We are a consumer brand that sells outdoor gadgets, and we have them made under contract. We want a foldable GPS camera quadcopter for people who have never flown one. They carry it in a jacket or day bag, open it in a minute, film a walk or a family party, and put it away. They crash, they lose blades, and they rarely read the leaflet.

It must hold its place by itself, outdoors and also in a hall where there is no satellite signal. The picture must be free of blur from the rotors, and the user must be able to aim the camera from the handset. The battery must come out by hand so that a spare can go in. Broken blades must be replaceable at home with a screwdriver, and hard to mix up. It must be easy to see at dusk.

It flies with our present 2.4 GHz handset (20 dBm), sends video to a phone over 5 GHz WiFi, and charges from the USB Micro-B lead that we already pack.

| Target or limit | Value |
|---|---|
| Yearly volume | 100,000 |
| Take-off mass, for the lightest legal class | below 250 g |
| Folded for carrying | within 165 x 120 x 60 mm |
| Hover on one charge | 15 min |
| Ratings on the box | 7.4 V; 34 W and 9,000 rpm in hover |
| Camera aim | level to straight down, within 2 s |
| Force to fold an arm, at its end | at most 5 N |
| Force to release the battery | at most 8 N |
| Hard landing | 15 N on any one landing point |
| Control reach, open field | 500 m |
| Use | dry weather, 0 to 40 °C |

# The design

**What the air asks for**

Mass and hover time pull against each other, so I start with the rotors. I plan for 215 g, which is 2.1 N of lift. Four rotors of 122 mm sweep 0.047 m², and the ideal hover power is 2.1^1.5 / √(2 x 1.225 x 0.047), about 9 W. The 34 W rating leaves room for blade, motor and electronics losses. Ideal power goes with 1/diameter, so 80 mm rotors would need about 52 W if everything scaled, and the same battery would last 10 minutes.

Two 1.2 Ah pouch cells in series hold 7.4 x 1.2 = 8.9 Wh. At 34 W that is 15.7 minutes, down to empty.

**Folding 122 mm rotors into 165 mm**

Each arm is 76.5 mm from pivot to motor, which leaves 20 mm between the front and rear rotor discs. If all four arms folded in one plane, two laid end to end would need 2 x (76.5 + 10.6) = 174 mm. Side by side they would add a 21 mm motor cup to each flank of an 86 mm package and make 128 mm. Both break the limits.

So the arms stack. The front arms' undersides lie at 31 mm and the rear ones' at 8 mm. The rear arms fold forward under the shoulders, where their blade screws pass 1.5 mm below the hull, and the front arms fold back above the rear lobes. The price is an order: blades first, then rear arms, then front. Few users will read that in a leaflet, so the arms must be numbered; the model has no numbers yet.

Rigid rotors would stick out 61 mm beyond each motor, so each blade turns on its own screw and lies back along the arm. Folded, the craft is about 147 x 106 x 51 mm.

**A hinge that carries a landing**

The front arms carry the front legs; behind, rubber feet stand under the hull. A leg stands 92 mm from its pivot, so 15 N gives 1.38 N m. A single pin held in one 1.2 mm wall would have almost no length to resist that. Instead each arm has two 7 mm journals 8.6 mm apart: its own in a screwed acetal plate above, its cover's in a bore of the lower shell. Each takes 1,380 / 8.6 = 160 N. Over its bearing length that is 17 MPa below and 19 MPa above.

The arm is a channel with 1.1 mm walls. Just outside the hub it sees about 1,305 N mm on 16.5 mm³, or 80 MPa, with nothing counted for the cover. ABS would break, so arms and covers are nylon with 30% glass, which breaks near 110 MPa when moist; corners and weld lines are still to be worked out.

The journals are hollow. Three phase wires and two lamp wires pass up through the upper one, so folding only twists them.

**Keeping an arm open**

A sprung acetal cam stands on a 25° ramp of the hub and presses the arm against its stop. With 19 N on the cam, the ramp alone holds 19 x 6.65 x tan 25° = 59 N mm; a motor's peak reaction is 16 N mm. Friction should raise the hold to about 130 N mm. Folding needs 1.4 N at the motor without friction and an estimated 3 N with it. A plain click notch would hold too, but would leave the arm free to rattle within its play.

**Motors and blades**

At 60% motor efficiency each shaft gives 34 / 4 x 0.6 = 5.1 W in hover, or 5.4 mN m at 9,000 rpm. A 1504 outrunner of 2,700 rpm/V gives 8 mN m lastingly and 16 at peak. At 15,000 rpm lift and torque grow 2.8 times, to 15 mN m. Its 2 mm shaft runs in two ball bearings.

The blades are glass-filled nylon, gated at the hub so that the fibres run along them. They keep 0.8 mm between their edges so that the mould fills. Two small ribs mark the anticlockwise blades and the undersides of the arms that take them.

Ribs alone would still let a wrong blade be fitted, and it would tip the craft over at take-off. So each hand has its own screws, and the motors are bought with two threads: M2 for clockwise blades, with a 2.7 mm shoulder and a 3.7 mm head, and M2.5 for anticlockwise ones, with 3.8 and 5.4 mm. A clockwise blade's 2.9 mm bore doesn't pass the thick shoulder, whose thread then reaches only 0.1 mm into the motor. An anticlockwise blade's 4 mm bore lifts off over the small head, though that screw tightens as usual. Neither screw holds in the other's thread. The wide bore leaves 1.2 mm of hub on each side, which at 70 N carries 70 / (2 x 1.2 x 2) = 15 MPa.

**Battery, boards and balance**

The rotors' middle lies 21 mm behind the body's, so the pack slides in from the tail with its cells as far back as they go. The main board lies above it, with air leaving through slots in the tail. The GPS board sits ahead, its patch antenna facing up under bare plastic. Indoors, a flow camera in the belly watches the floor and a barometer under foam holds height.

A moulded latch under the pack is pinched against a thumb ledge. Lifting its barb 1.5 mm takes about 5 N and stresses the 2.2 mm root to 5 x 28 / 8.1 = 17 MPa; ABS yields at about 40.

With all four motors at peak the craft draws 21 A. Cells and blade plug are rated 24 A, the fuse 25 A. Supply leads are 18 AWG and motor leads 26 AWG. The GPS, video, camera and servo leads end in keyed plugs.

**A steady picture without a gimbal**

A motorised gimbal would also remove slow rocking, but it adds motors and drives for something not asked. I hang the camera pod on four silicone dampers of 0.28 N/mm. With an estimated 15 g pod they give √(1,120 / 0.015) / 2π = 43 Hz, well under the rotors' 142 to 158 Hz. A post with a wide screw head limits the drop to 1.5 mm.

A servo on the tilt axis would hang out on one side and unbalance the pod. It lies behind the camera instead and drives it through 28 and 34 teeth. Its 35 N mm stall becomes 42 N mm at the camera, against about 3 N mm of drag from two foam washers that stop rattle.

**Moulding a hundred thousand**

At this volume every rigid plastic piece is injection moulded. Shells, deck, pod and pack are ABS with walls of 1.0 to 1.4 mm and draft on the walls. Hinge plates, cams and the camera's gear are acetal, the servo's pinion nylon, the lenses clear polycarbonate. The dampers are compression moulded, the foams die cut. Motors, servo, cameras, cells and connectors are bought.

**Assembly and repair**

Motors, lamps and covers go onto the arms first. The arms drop into the lower shell, followed by cams, springs and hinge plates. Pod, deck, boards and belly cover follow, then the button and the upper shell with six screws from below. Blades and pack come last. The user changes a blade with one screw; it relies on thread lock, so spare blades must come with fresh screws. The pack is welded shut and replaced whole.

**Check against the brief**

| Target | Verdict |
|---|---|
| 100,000 a year | processes chosen for it; moulds and cycle times not worked out, tooling not costed |
| Below 250 g | 215 g estimated; to be weighed |
| 165 x 120 x 60 mm folded | met with the blades laid back: about 147 x 106 x 51; nothing on the craft holds them there, so a pouch of 1 mm cloth must come in the box, about 149 x 108 x 53 when filled; it isn't drawn yet |
| 15 min hover | reached only by flying to empty (15.7 min), missed with a landing reserve; to be tested |
| 7.4 V, 34 W | voltage met; power to be tested |
| 9,000 rpm | average only: about 9,500 in front, 8,500 behind; the brand has yet to say if the box may give an average |
| Level to straight down, 2 s | 1.5 s at 60°/s, with stops 3° beyond each end; the servo must turn 109° for it, to be tested; open whether the present handset has a free control |
| Fold at 5 N | about 3 N; to be tested |
| Release at 8 N | latch about 5 N; the grip of the plug's four blades isn't counted, and must be had from its maker; to be tested |
| 15 N landing | stresses above; to be tested |
| 500 m | path loss 94 dB leaves −74 dBm at a −94 dBm receiver; to be tested |
| Dry, 0 to 40 °C | vents open, no seals; cold cells, and the heat of cells, motors and main board at 40 °C, to be tested |
| Micro-B charging | socket and charger are on the pack's board, for use out of the craft; charging time to be worked out |

The weakest point is hover time. Keep 15% for landing and 13 minutes remain. Larger cells fit the mass limit (2 x 25.5 x 0.15 / 1.2 = 6 g more, about 221 g) but need a larger tunnel. Before release they must hold at least 34 x 0.25 / 0.85 = 10 Wh, or 1.35 Ah, and the hover power must stay within 34 W with their added weight. At the present cells' density each becomes 8 x 1.35 / 1.2 = 9 mm thick, so pack, tunnel, boards and upper shell have to be laid out again for 2 mm more height. The model doesn't have this yet: it still has the 1.2 Ah cells. The centre of mass lies an estimated 8 mm ahead of the rotors' middle, hence the uneven speeds. Blur from the rotors, holding place outdoors and indoors, 5 GHz video to a phone and opening within a minute are to be tested; slow rocking stays in the picture. A lamp under each arm is meant for dusk; how far off it shows is to be tested. All four are alike, so they don't by themselves show which way it faces: front and rear need different colours. One wrong blade is loose but not shut out: an anticlockwise one left under a clockwise motor's screw. Once the rotor spins, it is pulled against the shoulder and (3.7 - 2.7) / 2 = 0.5 mm under the head, and it would tip the craft over at take-off. Before release this pairing must be blocked too; the model doesn't have that yet. The emergency stop comes by radio; only pulling the pack cuts all power. That puts a hand between the rear rotors, so the flight controller also stops all four motors by itself when a rotor is blocked, the craft tips over or the link is lost on the ground. Each of the three is to be tested before release.

design.py (build123d, millimetres) builds the pieces and their assembly, and ends with product, the parts list, where each made piece names the folder of its shop programs. Its other words: bodies: what moves as one, the first standing still; joins: how the copies of a body hold; joints: a tree, each at 0 in the pose drawn; after: joints that move first; holds_by: the pair that keeps a setting, or hand, or load; stops: copies that meet at the end of a range; couples: gears, screws, belts and cables; followers: pushed along until they touch; springs: their two ends; cables: drawn only; order: each copy with the way it comes from, and how far; show: about six seconds of the product at work; comes_out: pulls right out; limbs: a latch, tab or flap that bends as part of its piece; yearly: how many are made in a year; spec: the ratings, loads, sizes and flows of such a product; drives: what moves each axis; tools: tool points with their payload; balances: it walks, flies, swims or balances. Part 1 of 3:

FILE: design.py
"""Folding GPS camera quadcopter. x to the right, y toward the nose, z up; arms open, standing on the floor."""
from functools import cache
from math import acos, cos, exp, hypot, pi, radians, sin, tan

from build123d import *


WALL, ROOF = 1.2, 1.4  # shells
THIN = 1.0  # ribs, covers and inner mouldings
DRAFT = 1.0
RIB_DRAFT = 0.6
SHUT_OFF, LEAST_SHUT_OFF = 3.0, 2.2  # draft of windows and notches
PLAY = 0.3  # between mouldings that slide or nest

# Thread-forming screws: diameter, pilot, clearance hole, boss, counterbore
BIG, BIG_PILOT, BIG_CLEAR, BIG_BOSS, BIG_SINK = 1.7, 1.35, 2.1, 3.7, 3.7
SMALL, SMALL_PILOT, SMALL_CLEAR, SMALL_BOSS, SMALL_SINK = 1.4, 1.1, 1.7, 3.0, 3.0
BIG_LENGTH, BOARD_SCREW_LENGTH, SMALL_LENGTH = 6, 4, 5
PILOT_MOUTH, PILOT_DEPTH = 1.45, 7  # in the shells, where the core pins taper

BELLY_Z = 5.0  # underside of the hull, on its rubber feet
TRAY_Z = 28.0  # underside of nose and shoulders; the folded rear motors pass 1.5 below it
SEAM = [(-90, 16), (-30, 16), (-2, 38), (34, 38), (85, 33)]  # (y, z) between the two shells
# Right halves of the plans at the seam: x, y, corner radius, lean of the wall above the seam, and below it
NOSE = [(0, 70.7, 180, 6, 18), (18.8, 69.1, 6, 6, 18), (31.7, 54.7, 2.5, 5, 14), (33.6, 26, 40, 4, 8), (35.4, 15.5, 12, 4, 8), (34.7, 9.8, 3, 4, 8)]
NECK, WAIST = (23.3, -2, 9, 3, 3), (24.8, -30, 90, 5, 5)
TAIL = [(24.5, -46, 90, 6, 0), (23, -62, 50, 8, 0), (21.3, -73.7, 2.5, 10, 0), (0, -74.2, 200, 10.5, 0)]
LOBE = [(18, -27.5, 0, 8, 8), (38.7, -44.3, 3, 8, 8), (39.2, -50, 30, 8, 8), (38.4, -58.8, 3, 8, 8), (24, -73.2, 14, 10, 8), (0, -73.8, 200, 10.5, 8)]
TUB = [(20.6, 29, 8, 0, 3, 17), (20.6, 10, 20, 0, 3), NECK, WAIST, (24.8, -48, 0, 0, 5)]  # the hull under the shoulders, its front raked
TRAY_END = (22, -12, 0, 0, 3)  # where the shoulders' underside runs into the hull
# Crown, from tail to nose: y, height of the spine, half width to its crease, depth of the sunk panels
CROWN = [(-80, 34.5, 12, 0.8), (-70, 42.2, 14.2, 0.55), (-60, 46.9, 15.7, 0.25), (-50, 48.9, 16.9, 0.12), (-40, 49.9, 17.6, 0.1), (-30, 50.5, 18.1, 0.12),
         (-20, 50.8, 18.4, 0.25), (-10, 51, 18.6, 0.4), (0, 51, 18.7, 0.52), (10, 51, 18.7, 0.6), (20, 50.8, 18.6, 0.65), (30, 50.4, 18.4, 0.65),
         (40, 49.6, 18, 0.5), (50, 48.3, 17, 0.3), (60, 46.2, 15.3, 0.2), (70, 42.8, 12.8, 0.2), (80, 37.5, 9.5, 0.2)]
SPINE_RADIUS = 110  # across the spine
CREASE_STEP = 0.4
FACET_SLOPE, FACET_BOW = 0.36, 0.006  # fall of the side facets: per mm, and per mm squared
LOBE_TOP = [(-24, 24, 24), (-42, 23.4, 25), (-60, 21.5, 24.7), (-78, 18.4, 22)]  # y, x of the flank, height at the foot of the cove
LOBE_RISE, LOBE_FALL, COVE_W, COVE_H = 2.2, 5, 4.4, 5.5
EDGE_R, BELLY_R = 0.9, 1.8
STRIP_W, STRIP_END_W, STRIP_END, STRIP_Z = 14.2, 13, -33, 49.9  # sunk strip behind the button; it runs out at its end
SCOOP_W, SCOOP_START = 17.6, -57  # thumb scoop on the tail
VENTS, VENT_W, VENT_Z = [(31.2, 17.6), (28.2, 14.8), (25.2, 12)], 1.4, 39.6  # x and front end of each slot
OUTLETS, OUTLET_W, OUTLET_H = (-10.4, -5.2, 0, 5.2, 10.4), 3.8, 1.7  # in the tail, over the pack: air leaves here after passing the main board
SHELL_SCREWS = [(17.2, 60.5, 37.8), (25.5, 44, 37.8), (23.5, -65, 17.4)]  # x, y, height of the joint face
TOWER_D, SPIGOT_H = 5.9, 0.8
TAB_Y = (-8, -19)  # tabs that hold the waist's seam in line
FOLD_WALLS = [[(21.7, 12.3), (22.5, -2), (23.7, -2), (24.3, 0), (23.5, 12.3)], [(23.3, -49), (25.2, -49), (25.9, -34.5), (23.7, -34.5)]]  # front and rear
STOP_BLOCK = (5.2, 8, 4.6, 7)  # ahead of an open front arm, behind an open rear one: along it from the pivot, and aside
FOOT_D, FEET = 8, [(29.7, -54.1), (12, 12)]  # rubber feet, which take a landing; the legs steady the nose

# Power button
BUTTON_Y, BUTTON_D, BUTTON_Z = 25.5, 11, 49.9
COLLAR_Z, BUTTON_FLANGE, BUTTON_PLAY = 48.1, 13.4, 0.4  # it rests on its switch, with play under the collar
FLANGE_Z = COLLAR_Z - BUTTON_PLAY
SWITCH_W, SWITCH_H, SWITCH_TRAVEL = 5.1, 1.5, 0.25
BUTTON_BORE, BUTTON_LEG_PLAY = 7.4, 0.2  # four legs straddle the switch, and hold the button in place until the shell closes

# Arms: pivot x, y, height of the underside
FRONT = (27.8, 18, 31, 23.5, -86.6, 110)
REAR = (29.7, -54.1, 8, -31.4, 88, 180)
ARM_L, ARM_W, ARM_H, ROOT_H = 76.5, 9.8, 7.5, 6.7
ARM_WALL, ARM_DRAFT, ARM_EDGE = 1.1, 1.5, 0.6
STEP_FOOT, STEP_TOP = (15.3, 20), (15.7, 23)  # the slanted step: where it meets the far edge and the edge that folds in
BEVEL_W = 1.4  # along the edge that folds in, from the step to the cup
HUB_D, HUB_ROOM, JOURNAL_D, JOURNAL_BORE = 13, 8.6, 7, 4.8
CUP_D, CUP_H, CUP_BORE, CUP_FLOOR, CUP_BLEND = 21.2, 9.5, 19, 3, 3
MOTOR_Z = CUP_FLOOR + ARM_WALL
ARM_SCREWS, ARM_BOSS_Y, ARM_SEAT = (27, 61), -0.9, 1.2
LAMP_X, LAMP_L, LAMP_W, LAMP_T, LAMP_Z = 47, 12, 6.4, 0.8, 2.2
LENS_L, LENS_W = 9, 3.6
LAMP_CORNER, LAMP_PADS, LAMP_POSTS = 0.8, [(-4.2, 0.9), (-4.2, -0.9)], (-1, 4)
LAMP_PEGS, LAMP_PEG_D, LAMP_HOLE = [(4.6, 1.6), (4.6, -1.6)], 1, 1.2  # the lens locates its board
LEG_TURN, LEG_TOP, LEG_FOOT = 14, (6, 10.8, 6.4, 2.9), (14.3, 17.7, 5.6, 3.5)  # inner face, outer face, width, width of its channel
LEG_SCREW_R, LEG_SCREW_ANGLE = 7, 60  # two screws beside the leg, between the lobes of the motor's base
LEG_SCREWS = [(ARM_L + LEG_SCREW_R * cos(radians(a)), LEG_SCREW_R * sin(radians(a))) for a in (LEG_SCREW_ANGLE, -LEG_SCREW_ANGLE)]

# Hinge, about its pivot, x toward the detent, z from the arm's underside
# An arm turns on two greased journals, 8.6 apart: its own in the plate above, its cover's in the shell below. 15 N on a leg press them with 17 MPa below and 19 MPa above.
JOURNAL_PLAY, END_PLAY, LEAD_IN = 0.1, 0.15, 0.3
LOWER_JOURNAL, THRUST_PAD, HUB_SPIGOT = 1.65, 10.2, 1.8  # length; the ring that the arm stands on; how far the cover reaches into the hub
SOCKET_R, PLATE_Z, PLATE_T = HUB_D / 2 + PLAY, ROOT_H + END_PLAY, 1.8
PLATE_EYE = (6.2, 4.3)  # behind the journal, and aside
PLATE_SCREWS, PLATE_PEGS, PEG_D = [(8.4, 5.2), (8.4, -5.2)], [(17.6, 3.8), (17.6, -3.8)], 2.2
# Open or folded, the cam stands on a ramp of the hub: over the last 20 degrees it draws the arm home, and keeps it pressed on its stop.
NOTCH_R, RAMP_ANGLE, RAMP_SPAN = 5.25, 25, (-4, 10, 24)  # the notch's floor; the ramp's slope, and its start, middle and end in degrees from home
CAM_W, CAM_TIP, CAM_BACK, CAM_TRAVEL, CAM_PLAY = 5.7, 5.45, 14.6, 1.2, 0.1
NOSE_R, NOSE_ANGLE, NOSE_LAND = 1.2, 100, 4
CAM_Z, SPRING_SEAT = PLATE_Z - (CAM_W + CAM_PLAY) / 2, 9  # the spring lies in the cam's bore
SPRING_D, SPRING_WIRE, SPRING_COILS, SPRING_FITTED, SPRING_FREE = 3.7, 0.7, 7, 9, 10.7  # 19 to 30 N: an arm leaves its stop at 0.13 N m, and folds at 3 N on the motor

# Motor, from the underside of its base
BELL_D, BELL_Z, MOTOR_H, BELL_TOP, BELL_WALL = 18, 3.9, 11.4, 2.2, 0.5
BELL_RIM, BELL_SPOKE, BELL_BRIDGE = 1.7, 2.8, 4.4
STATOR_D, STATOR_Z, STATOR_H, SLOTS, POLES = 14.7, 4.2, 3.7, 12, 14
BASE_T, BASE_CIRCLE, BASE_TUBE, TUBE_H = 2.4, 12, 6.2, 8.8
SHAFT_D, BEARING_D, BEARING_W, BEARING_Z = 2, 5, 2.3, (1, 6.5)  # 682ZZ ball bearings
BLADE_PIVOT = 5.2

# Blade: distance from its pivot, leading and trailing edge (y, z), thickness. The pitch is 57 mm a turn
BLADE = [(1.6, 2.3, 1.1, -2.3, 0.9, 1.6), (4, 3.3, 1.3, -3.2, 0.7, 1.6), (7, 4.5, 1.8, -4.5, 0.7, 1.5), (10.5, 5.4, 2.3, -6, 0.5, 1.4), (14, 5.8, 2.6, -7.2, -0.4, 1.35),
         (18, 5.9, 2.7, -8, -1.4, 1.3), (23, 5.9, 2.4, -8.5, -2, 1.25), (28, 5.8, 1.8, -8.5, -2.1, 1.2), (34, 5.3, 1, -8.1, -2.1, 1.15), (40, 4.8, 0.3, -7.2, -2.1, 1.1),
         (46, 4.1, -0.3, -5.9, -2.1, 1), (50.5, 3.6, -0.8, -4.5, -2.1, 1), (54, 3.1, -1.1, -3.2, -2.1, 0.95), (56, 2.2, -1.4, -2.1, -2.1, 0.9)]
BLADE_NOSE, BLADE_LAND, BLADE_CAMBER = 0.3, 0.35, 0.035  # radius of the leading edge, thickness of the trailing edge
BLADE_STATIONS, BLADE_FULLNESS = [0, 0.12, 0.35, 0.62, 0.82, 0.92, 1], [0, 0.65, 1, 0.8, 0.35, 0, 0]  # along the chord
BLADE_WEB = 0.8  # the least thickness between its edges, so that the mould fills
HAND_MARKS, HAND_MARK = (6.6, 8.4), (0.8, 2.2, 0.2)
BLADE_HUB, BLADE_HUB_T, BORE_PLAY, BLADE_PLAY = 6.4, 2, 0.2, 0.15
BLADE_SWING = 131  # each way from straight out, until it meets the other blade's hub
STOWED_PIVOTS, STOWED_BLADES = 75, 14  # for folding, both blades lie back along the arm: angles from its axis
SHOULDER_THREAD, BLADE_HEAD_T = 2.1, 0.8
# Blade screws: thread, pitch, shoulder, head. No wrong blade is held at rest: the thick shoulder doesn't enter the small bore, and the small head slips through the wide one
CLOCKWISE_SCREW, ANTICLOCKWISE_SCREW = (2, 0.4, 2.7, 3.7), (2.5, 0.45, 3.8, 5.4)
# As set down: side, arm, sense of rotation from above, direction of the first pivot, directions of the two blades
ROTORS = {"front left": (-1, FRONT, -1, 76, 83.5, -86.5), "front right": (1, FRONT, 1, 50, 90, -89),
          "rear left": (-1, REAR, 1, 117, 199, -5.5), "rear right": (1, REAR, -1, 99, 201, -9)}

# Pack and its tunnel
PACK_Z, PACK_SPLIT, PACK_TOP, PACK_W, PACK_FRONT, TONGUE_H = 18.3, 21.5, 37.6, 31.3, 8.5, 1.2
WELD_BEAD, WELD_FILM = (0.5, 0.1, 0.35), 0.1  # foot, tip and height of the energy director on the tray's rim; the film that it melts to
CELL_L, CELL_W, CELL_T, CELL_REAR = 60, 28, 8, -67.6
CELL_TABS, TAB_W = (-10.5, 3.5), 3  # minus and plus. The upper cell is turned over, so that each of the four tabs runs straight to its own pad
# The pack is pinched out: a thumb on its ledge, a finger under the latch's tab, which frees at about 5 N.
LATCH_W, LATCH_ROOT, LATCH_TIP, LATCH_KEEL, BARB = 10, -47, -75.3, -33, 1.5
LATCH_TOP, LATCH_BOTTOM = [(LATCH_TIP, 15.6), (LATCH_ROOT, 16.7)], [(LATCH_TIP, 14), (LATCH_ROOT, 14.5)]  # (y, z)
CATCH_Y, CATCH_Z, FINGER_W = -68.2, 13.95, 16  # the wall that the barb drops behind; the finger's recess in the hull
GRIP_W, GRIP_Y, GRIP_END, GRIP_LIP = 18, -69.1, -74.2, 1.1  # the thumb's recess in the pack, and its ledge
LATCH_GAP, PACK_OVERRUN = 0.4, 0.25  # behind the barb; from home to the deck's stops
PACK_BOARD, PACK_BOARD_Y, PACK_BOARD_Z = (28, 13.4, 0.8), 0.6, 20.7
SOCKET_W, SOCKET_L, SOCKET_H, CONTACTS = 8.4, 6, 5, (-3, -1, 1, 3)  # two blades a pole
USB_X, USB_MOUTH, USB_SHELL, USB_FLARE = 9.5, 8.15, (7.5, 5, 2.45), (8, 0.6, 2.95)  # USB Micro-B socket
THERMISTOR, THERMISTOR_Y, THERMISTOR_PADS = (3.6, 18, 0.5), -22, [(-1.7, -0.9), (-1.7, -2.3)]  # on the upper cell; its pads on the board
SILL_Y, TUNNEL_W = -71.8, PACK_W + 2 * PLAY
DECK_Z, DECK_FOOT, DECK_REAR, DECK_FRONT, SHELF_FRONT = PACK_TOP + PLAY, 19.2, -60, PACK_FRONT + 1.3, 32
DECK_W, DECK_DRAFT, PLUG_TAGS_Y = TUNNEL_W - 0.4 + 2 * THIN, 2.6, 15.8
DECK_SCREWS = [(19.6, -25, DECK_FOOT), (13.2, 29, DECK_Z)]
RAIL_X, RAILS = 13.8, [(-72.8, -63.5), (-42, -29), (-21, 6)]
HORN_X, HORN_L, HORN_RISE = (5, 9), 4, 1.2  # two ramps lead the pack under the deck

# Boards
MAIN_BOARD, MAIN_Y, MAIN_Z, BOARD_CORNER = (34, 51, 1), -35, 41, 2
MAIN_SCREWS = [(14, 15), (14, -22)]  # on the board
PAD_X = 15.1
FRONT_PADS, REAR_PADS = (10.3, 6.4, 2.5, 0, -1.8), (-6.1, -10, -13.9, -16.4, -18.2)  # y on the board of three phases, and of the lamp's pair
SUPPLY_HOLES, SUPPLY_HOLE = [(-2.3, 22.7), (2.3, 22.7)], 1.7  # plus and minus
GPS_LINK_X, VIDEO_LINK_X, RADIO_SOCKET = 9.6, -9.6, (-8.5, -21.8)
GPS_BOARD, GPS_Y, GPS_Z = (31, 37, 1), 15, 42.5
GPS_SCREWS, GPS_RESTS = [(12.3, 3.5)], [(13.2, -7)]
PATCH_W, PATCH_T, PATCH_Y, PATCH_HOLE = 18, 4, -7, 1
PATCH_FEED = (0, PATCH_Y + 1.7)
HATCH_W, HATCH_REAR, HATCH_FRONT, HATCH_LAP = 24, -47, 6, 2
HATCH_SCREWS = [(0, HATCH_REAR + 3.1), (0, HATCH_FRONT - 3.1)]
VIDEO_BOARD, VIDEO_Y, VIDEO_Z, VIDEO_SCREWS = (22, 34, 0.8), -22, 9.6, [(8.3, -13.5), (-8.3, -13.5)]
FLOW_Y, FLOW_W, FLOW_LENS = -33, 8, 4.6
HATCH_VENTS, HATCH_Z = (-24, -19.5, -15), BELLY_Z - 1.1
JST_L, JST_H = 4.3, 2.9  # JST SH, 1 mm pitch, side entry
BAROMETER, FOAM, FOAM_CORNER = (8.2, -20.8), (5, 3), 0.8  # on the main board; the foam's width and thickness
FOAM_LANE = 3  # the foam sticks by two stripes of adhesive; the barometer's port breathes through the bare lane between them
ANTENNA, ANTENNA_AT, RADIO_Y = (4, 19, 0.3), (16.8, -11), 56  # the control link's lies in the nose, 60 from the cells and 20 from the nearest board in the body

# Camera pod
TILT_Y, TILT_Z, TILT_RANGE, TILT_OVERRUN = 58, 16, 90, 3  # the stops lie beyond the range that the controller uses
MODULE, CAMERA_TEETH, SERVO_TEETH, GEAR_X, GEAR_T, BACKLASH = 0.5, 34, 28, 10.8, 2.4, 0.12
GEAR_CENTRES = MODULE * (CAMERA_TEETH + SERVO_TEETH) / 2
SERVO_L, SERVO_W, SERVO_H, SERVO_TOP, SERVO_NECK, SERVO_SHAFT, SERVO_FLAT = 16, 8.2, 14.5, 7.9, 6.4, 3, 1.1
POD_W, POD_R, POD_REAR, POD_BRIDGE, POD_DRAFT = 29.6, 10.5, -31, -9.4, 1.5  # about the tilt axis
POD_SCREWS, POD_SEAT = [(11.6, -27.6), (-11.6, -27.6)], 1.4
POD_LUGS, LUG_W, LUG_H, LUG_SEAT = [(16.7, -3), (-16.7, -3)], 5, 4.6, 2  # beside each bearing a spigot sets the halves to each other, and a screw shuts them
CAMERA_R, CAMERA_W, CAMERA_WALL, SNOUT, SNOUT_Y, LENS_D = 8.5, 17, 1.1, (12.5, 11), 10.5, 7  # M7 lens barrel
TRUNNION_D, TRUNNION_BORE, TRUNNION_PLAY, KEY = 5.2, 3.2, 0.1, (3, 4)  # at the servo's stall the key carries 5 MPa
WASHER_D, WASHER_T, WASHER_GAP = 11.4, 1, 0.7  # soft foam, squeezed on each trunnion: about 3 N mm of drag keep the camera from rattling in its backlash
CAMERA_SCREWS, SENSOR_BOARD, SENSOR_Y = [(4.9, -3.4), (-4.9, 3.4)], (14, 14, 0.9), 1.2
STOP_X, STOP_Y = 2.4, 8.6  # two ribs that the snout meets when it looks down, and one when it looks level
# The pod's centre of mass lies amid the dampers. In silicone of 30 Shore A each gives 0.28 N/mm: the pod's highest mode is near 50 Hz, the rotors hover at 140 to 160.
DAMPERS, DAMPER_D, DAMPER_NECK, DAMPER_HEAD = [(6, 34), (6, 63)], 5, 3.4, 1.2
SEAT_Z, DAMPER_WAIST, DAMPER_COLLAR, DAMPER_TAIL = 33.1, 1.3, 0.8, (1.6, 4.4)  # the upper head is pulled through by its tail
KEEPER_Y, KEEPER_HOLE, KEEPER_HEAD, POD_TRAVEL = 46, 4.6, 6, 1.5  # a post with a wide screw head limits the pod's drop on landing
LEAD_WINDOW = (19, 13.2, 19)  # in the hull's front wall: width, sill and lintel

MIN_Z = (Align.CENTER, Align.CENTER, Align.MIN)
MAX_Z = (Align.CENTER, Align.CENTER, Align.MAX)


# ---------------------------------------------------------------- sketches

def both(spots):
    """Spots on the right, and their mirror images."""
    return [(side * x, *rest) for x, *rest in spots for side in (1, -1)]


def between(rows, at, column=1):
    """A column of a table, read on the straight line between its rows."""
    a, b = next((a, b) for a, b in zip(rows, rows[1:]) if a[0] <= at <= b[0])
    return a[column] + (b[column] - a[column]) * (at - a[0]) / (b[0] - a[0])


def outline(corners, z=0):
    """A level face through corners (x, y) or (x, y, radius)."""
    points, bends = [Vector(c[0], c[1], z) for c in corners], []
    for k, (p, corner) in enumerate(zip(points, corners)):
        back, on = points[k - 1] - p, points[(k + 1) % len(points)] - p
        if len(corner) < 3 or not corner[2]:
            bends.append((p,))
            continue
        half = radians(back.get_angle(on)) / 2
        run = min(corner[2] / tan(half), 0.48 * back.length, 0.48 * on.length)
        back, on = back.normalized(), on.normalized()
        bends.append((p + back * run, p + (back + on).normalized() * run * (1 - sin(half)) / cos(half), p + on * run))
    edges = []
    for bend, following in zip(bends, bends[1:] + bends[:1]):
        edges += [Edge.make_three_point_arc(*bend)] if len(bend) > 1 else []
        edges.append(Edge.make_line(bend[-1], following[0]))
    face = Face(Wire(edges))
    return face if face.normal_at().Z > 0 else -face


def discs(spots, d, z):
    return Sketch([Face(Wire.make_circle(d / 2, Plane(origin=(s[0], s[1], z)))) for s in spots])


def bars(spans, z, r=0):
    """Rectangles, each from x0 to x1 and y0 to y1."""
    return Sketch([outline([(x0, y0, r), (x1, y0, r), (x1, y1, r), (x0, y1, r)], z) for x0, x1, y0, y1 in spans])


def across(spans):
    """Rectangles on the right, and their mirror images."""
    return [span for x0, x1, y0, y1 in spans for span in ((x0, x1, y0, y1), (-x1, -x0, y0, y1))]


def side_view(corners, x):
    """An upright face at x through corners (y, z)."""
    return Plane.YZ.offset(x) * outline(corners)


def plan(half, z, way, inset=0):
    """The body's outline at height z: above the seam (way 1) or below it (-1), inset from the skin."""
    rows = half + [(-r[0], *r[1:]) for r in half[::-1] if r[0]]
    corners = []
    for k, (x, y, radius, *leans) in enumerate(rows):
        a, b = (Vector(q[1] - p[1], p[0] - q[0]).normalized() for p, q in ((rows[k - 1], rows[k]), (rows[k], rows[(k + 1) % len(rows)])))
        rise = way * (z - between(SEAM, y))
        depth = inset + rise * tan(radians(leans[way < 0]))
        p = Vector(x, y - rise * tan(radians(sum(leans[2:])))) + (a + b) * depth / (1 + a.dot(b))
        corners.append((p.X, p.Y, radius and max(radius + (depth if a.cross(b).Z > 0 else -max(depth, inset) / 2), 0.8)))
    return outline(corners, z)


def curve(points):
    """A spline through evenly spaced points."""
    return Edge.make_spline(points, parameters=[k / (len(points) - 1) for k in range(len(points))])


def crown_section(k, inset=0, sink=0):
    """Across the top: spine, crease and side facet. inset goes in from the skin; sink lowers the spine by that share of the panels' depth."""
    y, top, half, depth = CROWN[k]
    before, after = CROWN[max(k - 1, 0)], CROWN[min(k + 1, len(CROWN) - 1)]
    top -= inset * hypot(1, (after[1] - before[1]) / (after[0] - before[0]))
    half -= inset / 3
    crease = top - half**2 / (2 * SPINE_RADIUS)
    foot = (half + CREASE_STEP, y, crease - CREASE_STEP)
    facet = [(foot[0] + d, y, foot[2] - FACET_SLOPE * d - FACET_BOW * d * d - inset * d / 110) for d in range(0, 29, 4)]
    left = [(-x, y, z) for x, y, z in facet]
    spine = [(half * u / 4, y, top - (top - crease) * u * u / 16 - sink * depth * (1 - u * u / 16 if inset else 1)) for u in range(-4, 5)]
    if sink and not inset:
        return Face(Wire([curve(spine), *Wire.make_polygon([spine[-1], (half, y, 60), (-half, y, 60), spine[0]], close=False).edges()]))
    return Face(Wire([curve(spine), Edge.make_line(spine[-1], foot), curve(facet),
                      *Wire.make_polygon([facet[-1], (facet[-1][0], y, 0), (left[-1][0], y, 0), left[-1]], close=False).edges(),
                      curve(left[::-1]), Edge.make_line(left[0], spine[0])]))


def lobe_section(y, z, inset=0):
    """Across the rear lobes, which fall gently outward."""
    z -= inset * 1.03
    return Face(Wire([Edge.make_spline([(-45, y, z - LOBE_FALL), (0, y, z + LOBE_RISE), (45, y, z - LOBE_FALL)]), *Wire.make_polygon([(45, y, z - LOBE_FALL), (45, y, 0), (-45, y, 0), (-45, y, z - LOBE_FALL)], close=False).edges()]))


def cove_section(y, flank, z, inset=0):
    """Across the coves that blend the lobes into the flanks."""
    x, z = flank - inset * 0.7, z - inset
    right = [(x - 1.2, y, z + COVE_H), (x + 0.6, y, z + 1.7), (x + COVE_W, y, z - 1), (x + COVE_W, y, z - 4)]
    left = [(-x, y, z) for x, y, z in right]
    return Face(Wire([Edge.make_line(left[0], right[0]), Edge.make_spline(right[:3]), *Wire.make_polygon(right[2:] + left[:1:-1], close=False).edges(), Edge.make_spline(left[2::-1])]))


def gear_outline(teeth):
    """Involute spur teeth, 20 degrees, with a tooth on +x."""
    pitch = MODULE * teeth / 2
    base, root, tip = pitch * cos(radians(20)), pitch - 1.25 * MODULE, pitch + MODULE
    involute = lambda r: tan(acos(min(base / r, 1))) - acos(min(base / r, 1))
    flank = [(r, (pi * MODULE - BACKLASH) / (4 * pitch) + involute(pitch) - involute(r)) for r in (root, (root + tip) / 2, tip)]
    sides = [[(r * cos(2 * pi * k / teeth + way * a), r * sin(2 * pi * k / teeth + way * a)) for r, a in flank[::-way]] for k in range(teeth) for way in (-1, 1)]
    return Face(Wire([e for side, following in zip(sides, sides[1:] + sides[:1]) for e in (Edge.make_three_point_arc(*side), Edge.make_line(side[2], following[0]))]))


def skyline(part):
    """The edges where a body's roof meets its walls."""
    edges = [e for f in part.faces() if f.normal_at().Z > 0.45 for e in f.edges()]
    return [e for e in edges if edges.count(e) == 1]


# ---------------------------------------------------------------- the body's skin

@cache
def above_seam():
    with BuildPart() as space:
        extrude(side_view([(-150, SEAM[0][1]), *SEAM[1:], (150, SEAM[-1][1]), (150, 120), (-150, 120)], 0), amount=100, both=True)
    return space.part


@cache
def upper_body(inset=0):
    """Canopy and lobes as one solid, or what lies inset inside them."""
    low = SEAM[0][1] - 1 - inset
    with BuildPart() as canopy:
        loft([plan(NOSE + [NECK, WAIST] + TAIL, z, 1, inset) for z in (low, 53)], ruled=True)
        loft([crown_section(k, inset * ROOF / WALL, inset / WALL) for k in range(len(CROWN))], mode=Mode.INTERSECT)
        if not inset:
            fillet(skyline(canopy.part), EDGE_R)
    with BuildPart() as lobes:
        loft([plan(LOBE, z, 1, inset) for z in (low, 33)], ruled=True)
        loft([lobe_section(y, z, inset) for y, _, z in LOBE_TOP], mode=Mode.INTERSECT)
        if not inset:
            fillet(skyline(lobes.part), EDGE_R)
    with BuildPart() as coves:
        loft([plan(LOBE, z, 1, inset + EDGE_R + 0.2) for z in (low, 33)], ruled=True)
        loft([cove_section(*row, inset) for row in LOBE_TOP], mode=Mode.INTERSECT)
    with BuildPart() as body:
        add([canopy.part, lobes.part, coves.part])
    return body.part


@cache
def lower_body(inset=0):
    """Hull, lobes and the tray under nose and shoulders as one solid, or what lies inset inside them."""
    with BuildPart() as tray:
        loft([plan(NOSE + [NECK, TRAY_END], z + inset, -1, inset) for z in (TRAY_Z, 40)], ruled=True)
        fillet(tray.faces().sort_by(Axis.Z)[0].edges(), BELLY_R - inset)
    with BuildPart() as body:
        loft([plan(TUB, z + inset, -1, inset) for z in (BELLY_Z, 39)], ruled=True)
        loft([plan(LOBE, z + inset, -1, inset) for z in (BELLY_Z, SEAM[0][1] + 1)], ruled=True)
        fillet(body.faces().sort_by(Axis.Z)[0].edges(), BELLY_R - inset)
        add(tray.part)
    return body.part


def on_side(side, arm, angle):
    """A place at an arm's pivot, with x along the given direction as it is on the right."""
    return Pos(side * arm[0], arm[1], arm[2]) * Rot(0, 0, 90 - side * (90 - angle))


ARMS = [on_side(side, arm, arm[3]) for side, arm, *_ in ROTORS.values()]
HINGES = [on_side(side, arm, arm[5]) for side, arm, *_ in ROTORS.values()]


# ---------------------------------------------------------------- upper shell and button

@cache
def top_openings():
    """Shoulder vents and the button's hole."""
    with BuildPart() as openings:
        extrude(bars(across([(x - VENT_W / 2, x + VENT_W / 2, y - 13, y) for x, y in VENTS]), VENT_Z, VENT_W / 2), amount=14, taper=-LEAST_SHUT_OFF)
        extrude(discs([(0, BUTTON_Y)], BUTTON_D + PLAY, COLLAR_Z), amount=6, taper=-DRAFT)
    return openings.part


@cache
def pack_opening():
    with BuildPart() as opening:
        extrude(bars([(-TUNNEL_W / 2 + 0.3, TUNNEL_W / 2 - 0.3, -85, -66)], DECK_Z), amount=SEAM[0][1] - DECK_Z, taper=-LEAST_SHUT_OFF)
        extrude(bars([(x - OUTLET_W / 2, x + OUTLET_W / 2, -75, -67) for x in OUTLETS], DECK_Z + OUTLET_H), amount=-OUTLET_H, taper=-SHUT_OFF)
    return opening.part


@cache
def make_upper_shell():
    with BuildPart() as panels:
        strip = [(STRIP_END_W / 2, STRIP_END - 3), (STRIP_W / 2, BUTTON_Y)]
        with BuildSketch(Plane.XY.offset(STRIP_Z)):
            Polygon(*strip, *[(-x, y) for x, y in strip[::-1]], align=None)
            with Locations((0, BUTTON_Y)):
                Circle(STRIP_W / 2)
        extrude(amount=1.5, taper=-35)
        extrude(panels.faces().sort_by(Axis.Z)[0], amount=1, taper=35)
        extrude(side_view([(STRIP_END - 8, STRIP_Z + 1), (STRIP_END + 14, STRIP_Z - 0.6), (STRIP_END + 14, 40), (STRIP_END - 8, 40)], 0), amount=STRIP_W, both=True, mode=Mode.SUBTRACT)
        extrude(bars([(-SCOOP_W / 2, SCOOP_W / 2, -78, SCOOP_START)], 37), amount=13, taper=-SHUT_OFF)
        loft([crown_section(k, sink=1) for k in range(len(CROWN))], mode=Mode.INTERSECT)
    with BuildPart() as bosses:  # cored up to the roof
        for x, y, z in SHELL_SCREWS:
            extrude(discs(both([(x, y)]), BIG_BOSS, z - SPIGOT_H), amount=12, taper=-DRAFT)
            extrude(discs(both([(x, y)]), PILOT_MOUTH, z - SPIGOT_H), amount=12, taper=DRAFT, mode=Mode.SUBTRACT)
    with BuildPart() as room:
        add(upper_body(WALL))
        add(bosses.part, mode=Mode.SUBTRACT)
        extrude(discs([(0, BUTTON_Y)], BUTTON_FLANGE, COLLAR_Z), amount=4, taper=-DRAFT, mode=Mode.SUBTRACT)  # collar that guides the button
    with BuildPart() as shell:
        add(upper_body())
        add(panels.part, mode=Mode.SUBTRACT)
        add(above_seam(), mode=Mode.INTERSECT)
        add([room.part, top_openings(), pack_opening()], mode=Mode.SUBTRACT)
        with Locations((0, BUTTON_Y - BUTTON_D / 2, COLLAR_Z)):
            Box(2, 4, 1.8, mode=Mode.SUBTRACT)  # keyway for the button
    return shell.part


def make_power_button():
    """z = 0 at the top of its flange."""
    top, switch = BUTTON_Z - FLANGE_Z, GPS_Z + GPS_BOARD[2] + SWITCH_H - FLANGE_Z
    with BuildPart() as button:
        extrude(discs([(0, 0)], BUTTON_D, 0), amount=top, taper=DRAFT)
        fillet(button.edges().group_by(Axis.Z)[-1], 0.3)
        Cylinder(BUTTON_FLANGE / 2, THIN, align=MAX_Z)
        extrude(bars([(-1 + PLAY / 2, 1 - PLAY / 2, -BUTTON_D / 2 - 0.9, -BUTTON_D / 2 + 0.9)], 0), amount=0.9, taper=20)  # key, with its lead-in
        extrude(discs([(0, 0)], BUTTON_BORE, -THIN), amount=top + THIN - WALL, taper=DRAFT, mode=Mode.SUBTRACT)
        inner, foot = SWITCH_W / 2 + BUTTON_LEG_PLAY, switch - SWITCH_H + SWITCH_TRAVEL + BUTTON_LEG_PLAY
        legs = across([(inner, inner + THIN, -1.5, 1.5)]) + [(-0.9, 0.9, way * inner, way * (inner + THIN)) for way in (1, -1)]
        extrude(bars(legs, foot), amount=top - THIN - foot, taper=-RIB_DRAFT)
        extrude(discs([(0, 0)], 1.8, switch), amount=top - THIN - switch, taper=-DRAFT)  # stem
        with BuildSketch(Plane.XY.offset(top)):  # the ring and bar that a finger finds it by
            Circle(3.9)
            Circle(3.1, mode=Mode.SUBTRACT)
            with Locations((0, -3)):
                Rectangle(2.6, 3, mode=Mode.SUBTRACT)
            with Locations((0, -2.3)):
                SlotOverall(4.2, 1, rotation=90)
        extrude(amount=-0.25, mode=Mode.SUBTRACT)
    return button.part


# ---------------------------------------------------------------- lower shell

@cache
def hinge_socket():
    """Curved wall round an arm's hub, boss for its lower journal, channel for cam and spring, bosses and pegs for the plate."""
    floor, end, half = BELLY_Z + WALL - REAR[2], SPRING_SEAT + SPRING_FITTED, (CAM_W + CAM_PLAY) / 2
    bed = CAM_Z - half  # the cam slides on a rail at this height
    with BuildPart() as socket:
        depth = PLATE_Z - floor + WALL / 2
        extrude(discs([(0, 0)], 2 * (SOCKET_R + WALL + 0.3), PLATE_Z), amount=-depth, taper=-DRAFT)
        extrude(bars([(5, end + WALL + 0.4, -half - WALL, half + WALL)], PLATE_Z), amount=-depth, taper=-RIB_DRAFT)
        extrude(discs(PLATE_SCREWS, BIG_BOSS, PLATE_Z), amount=-depth, taper=-DRAFT)
        extrude(discs(PLATE_PEGS, PEG_D + 0.6, PLATE_Z), amount=-depth, taper=-DRAFT)
        extrude(discs(PLATE_PEGS, PEG_D, PLATE_Z), amount=PLATE_T)
        chamfer(socket.edges().group_by(Axis.Z)[-1], LEAD_IN)
        extrude(discs([(0, 0)], 2 * SOCKET_R, -PLAY), amount=depth, taper=-DRAFT, mode=Mode.SUBTRACT)
        extrude(discs([(0, 0)], 2 * SOCKET_R, -PLAY), amount=floor + PLAY, taper=DRAFT, mode=Mode.SUBTRACT)
        slope = (bed - floor) * tan(radians(RIB_DRAFT))
        extrude(bars([(5, CAM_BACK + CAM_TRAVEL, slope - half, half - slope)], floor), amount=depth, taper=-RIB_DRAFT, mode=Mode.SUBTRACT)
        extrude(bars([(5, end - 0.04, -SPRING_D / 2 - 0.05, SPRING_D / 2 + 0.05)], floor), amount=depth, taper=-RIB_DRAFT, mode=Mode.SUBTRACT)
        ramp = [(end - 0.1, PLATE_Z - 1.1), (end + 0.7, PLATE_Z), (end - 0.1, PLATE_Z)]  # the spring's end slides down it
        extrude(Plane.XZ * outline(ramp), amount=SPRING_D / 2, both=True, mode=Mode.SUBTRACT)
        extrude(bars([(SOCKET_R + 0.1, end + 0.3, -WALL / 2, WALL / 2)], bed), amount=floor - WALL / 2 - bed, taper=-RIB_DRAFT)  # rail
        extrude(discs([(0, 0)], THRUST_PAD + 0.4, -PLAY), amount=floor - WALL / 2 + PLAY, taper=-SHUT_OFF)
        extrude(discs(PLATE_SCREWS, PILOT_MOUTH, PLATE_Z), amount=-PILOT_DEPTH, taper=DRAFT, mode=Mode.SUBTRACT)
    return socket.part


@cache
def arm_slots():
    """What each arm sweeps, from open to folded. The slot's two ends are its stops."""
    with BuildPart() as slots:
        for x, y, z, opened, folded, _ in (FRONT, REAR):
            way = 1 if folded > opened else -1
            point = lambda angle, along, aside: Vector(x, y) + Vector(along, aside * (ARM_W / 2 - 0.04)).rotate(Axis.Z, angle)
            fan = [point(opened, 0, -way), point(opened, 24, -way), point((opened + folded) / 2, 34, 0), point(folded, 24, way), point(folded, 0, way)]
            for side in (1, -1):
                extrude(outline([(side * p.X, p.Y) for p in fan], z - PLAY), amount=ARM_H + 2, taper=-SHUT_OFF)
    return slots.part


def damper_seat(margin=0):
    """The raised floor that the camera's dampers hang from, open toward the nose: its underside, or its top with a wall round it."""
    (x, rear), _ = DAMPERS
    r, front = DAMPER_D / 2 + 0.7 + margin, NOSE[0][1] + (0 if margin else 3)
    return outline([(x + r, rear - r, r - 0.2), (x + r, front), (-x - r, front), (-x - r, rear - r, r - 0.2)], SEAT_Z + min(margin, WALL))


@cache
def bottom_openings():
    """The hatch, the dampers' pocket, the finger's recess under the latch, the counterbores of the shell screws, and the cores in the deck's tall bosses."""
    with BuildPart() as openings:
        extrude(bars([(-HATCH_W / 2, HATCH_W / 2, HATCH_REAR, HATCH_FRONT)], BELLY_Z + WALL, 3), amount=-3, taper=-SHUT_OFF)
        for x, y, z in SHELL_SCREWS:
            extrude(discs(both([(x, y)]), BIG_SINK, z - SPIGOT_H - WALL), amount=-13, taper=-DRAFT)
        extrude(discs(both(DECK_SCREWS[:1]), BIG_PILOT + 0.2, DECK_FOOT - PILOT_DEPTH - ROOF), amount=-7, taper=-DRAFT)
        extrude(damper_seat(), amount=TRAY_Z - SEAT_Z - 0.5, taper=-SHUT_OFF)
        extrude(bars([(-FINGER_W / 2, FINGER_W / 2, LATCH_TIP - 2, CATCH_Y - ROOF)], PACK_Z, 2), amount=BELLY_Z - PACK_Z - 0.5, taper=-LEAST_SHUT_OFF)
    return openings.part


@cache
def make_lower_shell():
    floor, tray = BELLY_Z + WALL / 2, TRAY_Z + WALL / 2
    with BuildPart() as fittings:
        add([place * hinge_socket() for place in HINGES])
        for x, y, z in SHELL_SCREWS:
            extrude(discs(both([(x, y)]), TOWER_D, z), amount=(tray if y > 0 else floor) - z, taper=-DRAFT)
        for x, y, z in DECK_SCREWS:
            extrude(discs(both([(x, y)]), BIG_BOSS, z), amount=(tray if y > 0 else floor) - z, taper=-DRAFT)
        extrude(bars(across([(RAIL_X - WALL / 2, RAIL_X + WALL / 2, *span) for span in RAILS]), PACK_Z - 0.1), amount=floor - PACK_Z, taper=-RIB_DRAFT)  # the pack slides on these
        extrude(bars([(-TUNNEL_W / 2 + 0.3, TUNNEL_W / 2 - 0.3, SILL_Y - WALL, SILL_Y)], PACK_Z - 0.1), amount=floor - PACK_Z, taper=-DRAFT)  # sill
        x = FINGER_W / 2 + ROOF
        extrude(outline([(x, SILL_Y - 0.5), (x, CATCH_Y, 3), (-x, CATCH_Y, 3), (-x, SILL_Y - 0.5)], PACK_Z - 0.1), amount=floor - PACK_Z, taper=-DRAFT)  # the latch catches behind this
        for rear, _ in RAILS:
            extrude(side_view([(rear - 1, PACK_Z - 2), (rear + 4, PACK_Z), (rear - 1, PACK_Z)], 0), amount=TUNNEL_W / 2, both=True, mode=Mode.SUBTRACT)  # lead-in
        extrude(bars([(-SOCKET_W / 2 + 0.1, SOCKET_W / 2 - 0.1, DECK_FRONT, DECK_FRONT + THIN + 0.1)], PACK_SPLIT), amount=floor - PACK_SPLIT, taper=-RIB_DRAFT)  # rib under the pack plug
        extrude(discs(HATCH_SCREWS, BIG_BOSS, floor + BIG_LENGTH), amount=-BIG_LENGTH, taper=-DRAFT)
        extrude(bars([(-0.6, 0.6, HATCH_REAR - 4, HATCH_SCREWS[0][1]), (-0.6, 0.6, HATCH_SCREWS[1][1], DECK_FRONT + 0.5)], floor + 5), amount=-5, taper=-DRAFT)
        start, end, near, far = STOP_BLOCK
        for (side, arm, *_), place in zip(ROTORS.values(), ARMS):  # the wall that an arm lies against when folded, and the block that stops it when open
            wall, foot, way = (FOLD_WALLS[0], tray, side) if arm == FRONT else (FOLD_WALLS[1], floor, -side)
            top = arm[2] + PLATE_Z
            extrude(outline([(side * x, y) for x, y in wall], top), amount=foot - top, taper=-RIB_DRAFT)
            extrude(place * bars([(start, end, way * near, way * far)], PLATE_Z), amount=foot - top, taper=-RIB_DRAFT)
        extrude(damper_seat(WALL + 0.1), amount=tray - SEAT_Z - WALL, taper=-SHUT_OFF)
        for y in TAB_Y:
            inner, z = between([WAIST[1::-1], NECK[1::-1]], y) - WALL, between(SEAM, y)
            extrude(bars(across([(inner - 2.8, inner - 0.4, y - 0.8, y + 0.8)]), z + 2.5), amount=floor - z - 2.5, taper=-RIB_DRAFT)
            extrude(bars(across([(inner - 1, inner + 0.5, y - 0.6, y + 0.6)]), z - 0.8), amount=floor - z + 0.8, taper=-RIB_DRAFT)
    with BuildPart() as room:
        add(lower_body(WALL))
        add(above_seam())
        add(fittings.part, mode=Mode.SUBTRACT)
    with BuildPart() as shell:
        add(lower_body())
        add(above_seam(), mode=Mode.SUBTRACT)
        add(fittings.part & above_seam())
        add([room.part, arm_slots(), bottom_openings()], mode=Mode.SUBTRACT)
        with Locations(*HINGES):
            bore = (JOURNAL_D + JOURNAL_PLAY) / 2
            Cylinder(THRUST_PAD / 2, PLAY, align=MAX_Z)
            Cylinder(bore, LOWER_JOURNAL + END_PLAY, align=MAX_Z, mode=Mode.SUBTRACT)
        with Locations(*both(SHELL_SCREWS)):
            Cylinder((BIG_BOSS + PLAY) / 2, SPIGOT_H, align=MAX_Z, mode=Mode.SUBTRACT)
            Cylinder(BIG_CLEAR / 2, 4, align=MAX_Z, mode=Mode.SUBTRACT)
        for x, y, z in DECK_SCREWS:
            extrude(discs(both([(x, y)]), PILOT_MOUTH, z), amount=-PILOT_DEPTH, taper=DRAFT, mode=Mode.SUBTRACT)
        extrude(discs(HATCH_SCREWS, PILOT_MOUTH, floor + BIG_LENGTH), amount=-BIG_LENGTH, taper=DRAFT, mode=Mode.SUBTRACT)
        extrude(discs(both(DAMPERS), DAMPER_NECK, SEAT_Z) + discs([(0, KEEPER_Y)], KEEPER_HOLE, SEAT_Z), amount=WALL, mode=Mode.SUBTRACT)
        width, sill, lintel = LEAD_WINDOW
        extrude(bars([(-width / 2, width / 2, 16, 25)], sill), amount=lintel - sill, mode=Mode.SUBTRACT)
        extrude(bars([(-LATCH_W / 2 - PLAY, LATCH_W / 2 + PLAY, CATCH_Y - 3, CATCH_Y + 1)], CATCH_Z), amount=PACK_Z - CATCH_Z, taper=-SHUT_OFF, mode=Mode.SUBTRACT)
    return shell.part


def make_hinge_plate():
    """z = 0 on its underside."""
    with BuildPart() as plate:
        (eye_x, eye_y), (screw_x, screw_y), (peg_x, peg_y) = PLATE_EYE, PLATE_SCREWS[0], PLATE_PEGS[0]
        half = [(-eye_x, eye_y, 4), (screw_x + 1.2, screw_y + 2.4, 3), (peg_x + 2.3, peg_y + 2.2, 2)]
        extrude(outline(half + [(x, -y, r) for x, y, r in half[::-1]]), amount=PLATE_T)
        extrude(discs([(0, 0)], JOURNAL_D + JOURNAL_PLAY, 0), amount=PLATE_T, mode=Mode.SUBTRACT)
        chamfer(plate.faces().sort_by(Axis.Z)[0].inner_wires()[0].edges(), LEAD_IN)
        extrude(discs(PLATE_SCREWS, BIG + 0.2, 0) + discs(PLATE_PEGS, PEG_D + 0.1, 0), amount=PLATE_T, mode=Mode.SUBTRACT)
    return plate.part


def make_detent_cam():
    """A square plunger, bored for its spring. z = 0 on its back; the nose points up, its ridge along x."""
    length, half = CAM_BACK - CAM_TIP, radians(NOSE_ANGLE / 2)
    apex = length + NOSE_R * (1 / sin(half) - 1)  # where the nose's flanks would meet
    with BuildPart() as cam:
        extrude(bars([(-CAM_W / 2, CAM_W / 2, -CAM_W / 2, CAM_W / 2)], 0, 0.4), amount=apex, taper=RIB_DRAFT)
        extrude(side_view([(-apex * tan(half), 0), (apex * tan(half), 0), (0, apex, NOSE_R)], 0), amount=CAM_W, both=True, mode=Mode.INTERSECT)
        ends = [(NOSE_LAND / 2 + length, 0), (NOSE_LAND / 2 - 0.5, length + 0.5)]  # the ridge's ends are bevelled
        extrude(Plane.XZ * outline(ends + [(-x, z) for x, z in ends[::-1]]), amount=CAM_W, both=True, mode=Mode.INTERSECT)
        extrude(discs([(0, 0)], SPRING_D + 0.25, 0), amount=CAM_BACK - SPRING_SEAT, taper=RIB_DRAFT, mode=Mode.SUBTRACT)
    return cam.part


def make_detent_spring():
    with BuildPart() as spring:
        with BuildSketch():
            Circle(SPRING_D / 2)
            Circle(SPRING_D / 2 - SPRING_WIRE, mode=Mode.SUBTRACT)
        extrude(amount=SPRING_FITTED)
    return spring.part


# ---------------------------------------------------------------- arms: pivot at the origin, x toward the motor, z from the cover's underside

def arm_plan(z):
    with BuildSketch(Plane.XY.offset(z)) as sketch:
        Circle(HUB_D / 2)
        Rectangle(ARM_L, ARM_W, align=(Align.MIN, Align.CENTER))
        with Locations((ARM_L, 0)):
            Circle(CUP_D / 2)
        fillet([v for v in sketch.vertices() if ARM_L / 2 < v.X < ARM_L], CUP_BLEND)
    return sketch.sketch


@cache
def arm_channel():
    """The room under an arm's roof, out into the motor cup."""
    half = ARM_W / 2 - ARM_WALL
    top = half - (ROOT_H - ARM_WALL - THIN) * tan(radians(SHUT_OFF))
    with BuildPart() as channel:
        extrude(bars([(0, ARM_L - CUP_D / 2 + 2.2, -half, half)], THIN), amount=ROOT_H - ARM_WALL - THIN, taper=SHUT_OFF)
        extrude(bars([(STEP_TOP[1] + 1, ARM_L - CUP_D / 2 - 1, -top, top)], ROOT_H - ARM_WALL), amount=ARM_H - ROOT_H, taper=SHUT_OFF)
    return channel.part


def cover_screws(arm):
    return [(x, ARM_BOSS_Y) for x in ARM_SCREWS] + (LEG_SCREWS if arm == FRONT else [])


def detent_notch(way):
    """A notch in the hub, with the cam at home on +x. The ramp is a spiral that rises toward y (way 1) or -y."""
    slope = radians(RAMP_ANGLE)
    ramp = []
    for turn in map(radians, RAMP_SPAN):
        centre = (CAM_TIP + NOSE_R) * exp(turn * tan(slope))  # of the cam's nose
        ramp.append((centre * cos(turn) - NOSE_R * cos(turn - slope), way * (centre * sin(turn) - NOSE_R * sin(turn - slope)), THIN))
    back = [(NOTCH_R + 3, way * 3, THIN), (NOTCH_R + 3, -way * (0.7 + 3 * tan(radians(NOSE_ANGLE / 2))), THIN), (NOTCH_R, -way * 0.7, THIN)]
    notch = Face(Wire([Edge.make_three_point_arc(*ramp), *Wire.make_polygon([ramp[-1], *back, ramp[0]], close=False).edges()]))
    return notch if notch.normal_at().Z > 0 else -notch

@cache
def right_arm(arm):
    _, _, _, opened, folded, detent = arm
    way = 1 if folded > opened else -1
    boss_z, motor = ARM_SEAT + THIN, [(ARM_L, 0)]
    with BuildPart() as root:  # the step down to the root
        loft([outline([(-12, -8), (far - (near - far) * 0.37, -8), (near + (near - far) * 0.37, 8), (-12, 8)], z) for (far, near), z in ((STEP_FOOT, ROOT_H), (STEP_TOP, ARM_H + 0.05))], ruled=True)
        if way < 0:
            mirror(about=Plane.XZ, mode=Mode.REPLACE)
    with BuildPart() as room:
        add(arm_channel())
        extrude(discs([(0, 0)], HUB_ROOM, THIN), amount=ROOT_H - ARM_WALL - THIN, taper=DRAFT)
        extrude(discs(motor, CUP_BORE, THIN), amount=CUP_FLOOR - THIN, taper=DRAFT)
        extrude(discs([(x, ARM_BOSS_Y) for x in ARM_SCREWS], SMALL_BOSS, boss_z), amount=ARM_H, taper=-DRAFT, mode=Mode.SUBTRACT)
        extrude(discs([(LAMP_X + d, ARM_BOSS_Y) for d in LAMP_POSTS], 1.4, LAMP_Z + LAMP_T + 0.05), amount=ARM_H, taper=-DRAFT, mode=Mode.SUBTRACT)  # hold the lamp down
    with BuildPart() as part:
        extrude(arm_plan(THIN), amount=ARM_H - THIN, taper=ARM_DRAFT)
        chamfer(part.edges().group_by(Axis.Z)[-1], ARM_EDGE)
        add(root.part, mode=Mode.SUBTRACT)
        edge = ARM_W / 2 - (ARM_H - THIN) * tan(radians(ARM_DRAFT))
        bevel = [(way * (edge - BEVEL_W), ARM_H), (way * (edge + BEVEL_W), ARM_H), (way * (edge + BEVEL_W), ARM_H - 2 * (ARM_H - ROOT_H - 0.05))]
        extrude(side_view(bevel, STEP_FOOT[0]), amount=ARM_L - CUP_D / 2 + 1.5 - STEP_FOOT[0], dir=(1, 0, 0), mode=Mode.SUBTRACT)
        with Locations((0, 0, ROOT_H)):
            Cylinder(JOURNAL_D / 2, PLATE_Z + PLATE_T - ROOT_H, align=MIN_Z)
        chamfer(part.edges().group_by(Axis.Z)[-1], 0.3)
        extrude(discs(motor, CUP_D, THIN), amount=CUP_H - THIN, taper=ARM_DRAFT)
        for angle, rise in ((opened, -way), (folded, way)):
            extrude(Rot(0, 0, detent - angle) * detent_notch(rise), amount=ROOT_H, taper=-RIB_DRAFT, mode=Mode.SUBTRACT)
        add(room.part, mode=Mode.SUBTRACT)
        extrude(discs(motor, CUP_BORE - 0.4, MOTOR_Z), amount=CUP_H, taper=-RIB_DRAFT, mode=Mode.SUBTRACT)
        pilot = SMALL_LENGTH - THIN + 0.5
        if arm == FRONT:
            extrude(discs(LEG_SCREWS, SMALL_BOSS, boss_z), amount=pilot)
        with Locations((0, 0, ROOT_H - ARM_WALL)):
            Cylinder(JOURNAL_BORE / 2, 4, align=MIN_Z, mode=Mode.SUBTRACT)
        extrude(discs(cover_screws(arm), SMALL_PILOT, boss_z), amount=pilot, mode=Mode.SUBTRACT)
        with Locations((ARM_L, 0, CUP_FLOOR)):
            with PolarLocations(BASE_CIRCLE / 2, 3):
                Cylinder(0.95, ARM_WALL, align=MIN_Z, mode=Mode.SUBTRACT)
            Cylinder(2.2, ARM_WALL, align=MIN_Z, mode=Mode.SUBTRACT)
    return part.part


def hand_marks(x, z):
    width, length, _ = HAND_MARK
    return bars([(x + at - width / 2, x + at + width / 2, -length / 2, length / 2) for at in HAND_MARKS], z)


def leg_section(inner, outer, width, z):
    return Pos(ARM_L, 0) * Rot(0, 0, LEG_TURN) * bars([(inner, outer, -width / 2, width / 2)], z).face()


@cache
def right_cover(arm, marked=False):
    """Closes an arm from below, and carries its lower journal; a front cover carries the leg. marked: its motor takes the marked blades."""
    screws, half = cover_screws(arm), ARM_W / 2 - ARM_WALL - 0.15
    with BuildPart() as cover:
        extrude(arm_plan(0), amount=THIN)
        chamfer(cover.edges().group_by(Axis.Z)[0], 0.4)
        extrude(discs([(0, 0)], JOURNAL_D, 0), amount=-LOWER_JOURNAL)
        chamfer(cover.edges().group_by(Axis.Z)[0], LEAD_IN)
        with Locations((0, 0, THIN)):
            Cylinder((HUB_ROOM - JOURNAL_PLAY) / 2, HUB_SPIGOT, align=MIN_Z)  # it passes the journal's load into the hub
        chamfer(cover.edges().group_by(Axis.Z)[-1], LEAD_IN)
        extrude(discs([(0, 0)], HUB_ROOM - 2 * ROOF, THIN), amount=HUB_SPIGOT, mode=Mode.SUBTRACT)
        with BuildSketch(Plane.XY.offset(THIN)):  # spigot into the cup
            with Locations((ARM_L, 0)):
                Circle(CUP_BORE / 2 - 0.1)
                Circle(CUP_BORE / 2 - 0.1 - THIN, mode=Mode.SUBTRACT)
        extrude(amount=0.8)
        if marked:
            extrude(hand_marks(ARM_SCREWS[0], 0), amount=-HAND_MARK[2])
        extrude(discs(screws, SMALL_SINK + 1.7, THIN), amount=ARM_SEAT)
        extrude(bars([(LAMP_X + d * (LAMP_L / 2 + 0.1), LAMP_X + d * (LAMP_L / 2 + 0.1 + WALL), -half, half) for d in (-1, 1)], THIN), amount=LAMP_Z + LAMP_T - THIN - 0.1)
        if arm == FRONT:
            with BuildPart(mode=Mode.PRIVATE) as leg:
                ends = ((*LEG_FOOT, -arm[2]), (*LEG_TOP, THIN))
                loft([leg_section(inner, outer, width, z) for inner, outer, width, _, z in ends], ruled=True)
                loft([leg_section(inner - WALL, outer - WALL, channel, z) for inner, outer, _, channel, z in ends], ruled=True, mode=Mode.SUBTRACT)  # open toward the body
            add(leg.part)
        Cylinder(JOURNAL_BORE / 2, ARM_H, mode=Mode.SUBTRACT)
        extrude(discs(screws, SMALL_SINK, 0), amount=ARM_SEAT, mode=Mode.SUBTRACT)
        extrude(discs(screws, SMALL_CLEAR, 0), amount=ARM_H, mode=Mode.SUBTRACT)
        with BuildSketch():
            with Locations((LAMP_X, 0)):
                SlotOverall(LENS_L + 0.2, LENS_W + 0.2)
        extrude(amount=THIN, mode=Mode.SUBTRACT)
    return cover.part


def left(piece):
    with BuildPart() as mirrored:
        add(piece)
        mirror(about=Plane.XZ, mode=Mode.REPLACE)
    return mirrored.part


def make_front_right_arm():
    return right_arm(FRONT)


def make_front_left_arm():
    return left(right_arm(FRONT))


def make_rear_right_arm():
    return right_arm(REAR)


def make_rear_left_arm():
    return left(right_arm(REAR))


def make_front_right_cover():
    return right_cover(FRONT, marked=True)


def make_front_left_cover():
    return left(right_cover(FRONT))


def make_rear_right_cover():
    return right_cover(REAR)


def make_rear_left_cover():
    return left(right_cover(REAR, marked=True))


def make_lamp_lens():
    """z = 0 on its outer face."""
    with BuildPart() as lens:
        with BuildSketch():
            SlotOverall(LENS_L, LENS_W)
        extrude(amount=THIN)
        chamfer(lens.edges().group_by(Axis.Z)[0], LEAD_IN)
        with BuildSketch(Plane.XY.offset(THIN)):
            RectangleRounded(LAMP_L, LAMP_W, LAMP_CORNER)
        extrude(amount=LAMP_Z - THIN)
        with BuildSketch(Plane.XY.offset(LAMP_Z)):
            SlotOverall(LENS_L - 1.4, LENS_W - 1.4)
        extrude(amount=-THIN, mode=Mode.SUBTRACT)
        extrude(discs(LAMP_PEGS, LAMP_PEG_D, LAMP_Z), amount=LAMP_T - 0.1, taper=SHUT_OFF)
    return lens.part


# ---------------------------------------------------------------- motor (bought) and blades

def make_motor_base():
    with BuildPart() as base:
        with BuildSketch() as lobes:
            Circle(BASE_TUBE / 2 + 0.3)
            with PolarLocations(BASE_CIRCLE / 4, 3):
                SlotCenterToCenter(BASE_CIRCLE / 2, 3.4)
            fillet([v for v in lobes.vertices() if hypot(v.X, v.Y) < BASE_TUBE / 2 + 0.4], 2.5)
        extrude(amount=BASE_T)
        Cylinder(BASE_TUBE / 2, TUBE_H, align=MIN_Z)
        Cylinder(BEARING_D / 2 - 0.4, TUBE_H, align=MIN_Z, mode=Mode.SUBTRACT)
        Cylinder(BEARING_D / 2, BEARING_Z[0] + BEARING_W, align=MIN_Z, mode=Mode.SUBTRACT)
        with Locations((0, 0, BEARING_Z[1])):
            Cylinder(BEARING_D / 2, BEARING_W, align=MIN_Z, mode=Mode.SUBTRACT)
        with PolarLocations(BASE_CIRCLE / 2, 3):
            Cylinder(0.8, BASE_T, align=MIN_Z, mode=Mode.SUBTRACT)
    return base.part


def make_motor_bearing():
    with BuildPart() as bearing:
        with BuildSketch():
            Circle(BEARING_D / 2)
            Circle(SHAFT_D / 2 + 0.02, mode=Mode.SUBTRACT)
        extrude(amount=BEARING_W)
    return bearing.part


TOOTH_W, COIL_W, COIL_R = 1, 2.1, (4.3, 6.6)


def make_motor_stator():
    with BuildPart() as core:
        with BuildSketch(Plane.XY.offset(STATOR_Z)):
            Circle(STATOR_D / 2)
            Circle(COIL_R[1] + 0.15, mode=Mode.SUBTRACT)
            with PolarLocations(STATOR_D / 2, SLOTS, 180 / SLOTS):
                Rectangle(2, 0.8, mode=Mode.SUBTRACT)
            with PolarLocations(STATOR_D / 4 + 1.5, SLOTS):
                Rectangle(STATOR_D / 2 - 3.4, TOOTH_W)
            Circle(COIL_R[0] - 0.4)
            Circle(BASE_TUBE / 2, mode=Mode.SUBTRACT)
        extrude(amount=STATOR_H)
    return core.part


def make_motor_windings():
    with BuildPart() as coil:
        with BuildSketch(Plane.YZ.offset(COIL_R[0])):
            with Locations((0, STATOR_Z + STATOR_H / 2)):
                RectangleRounded(COIL_W, STATOR_H + 1.4, 0.7)
                Rectangle(TOOTH_W, STATOR_H, mode=Mode.SUBTRACT)
        extrude(amount=COIL_R[1] - COIL_R[0])
    with BuildPart() as windings:
        with PolarLocations(0, SLOTS):
            add(coil.part)
        with BuildSketch(Plane.XY.offset(STATOR_Z - 0.6)):  # the wire from coil to coil
            Circle(COIL_R[0] + 0.4)
            Circle(COIL_R[0] - 0.4, mode=Mode.SUBTRACT)
        extrude(amount=0.5)
    return windings.part
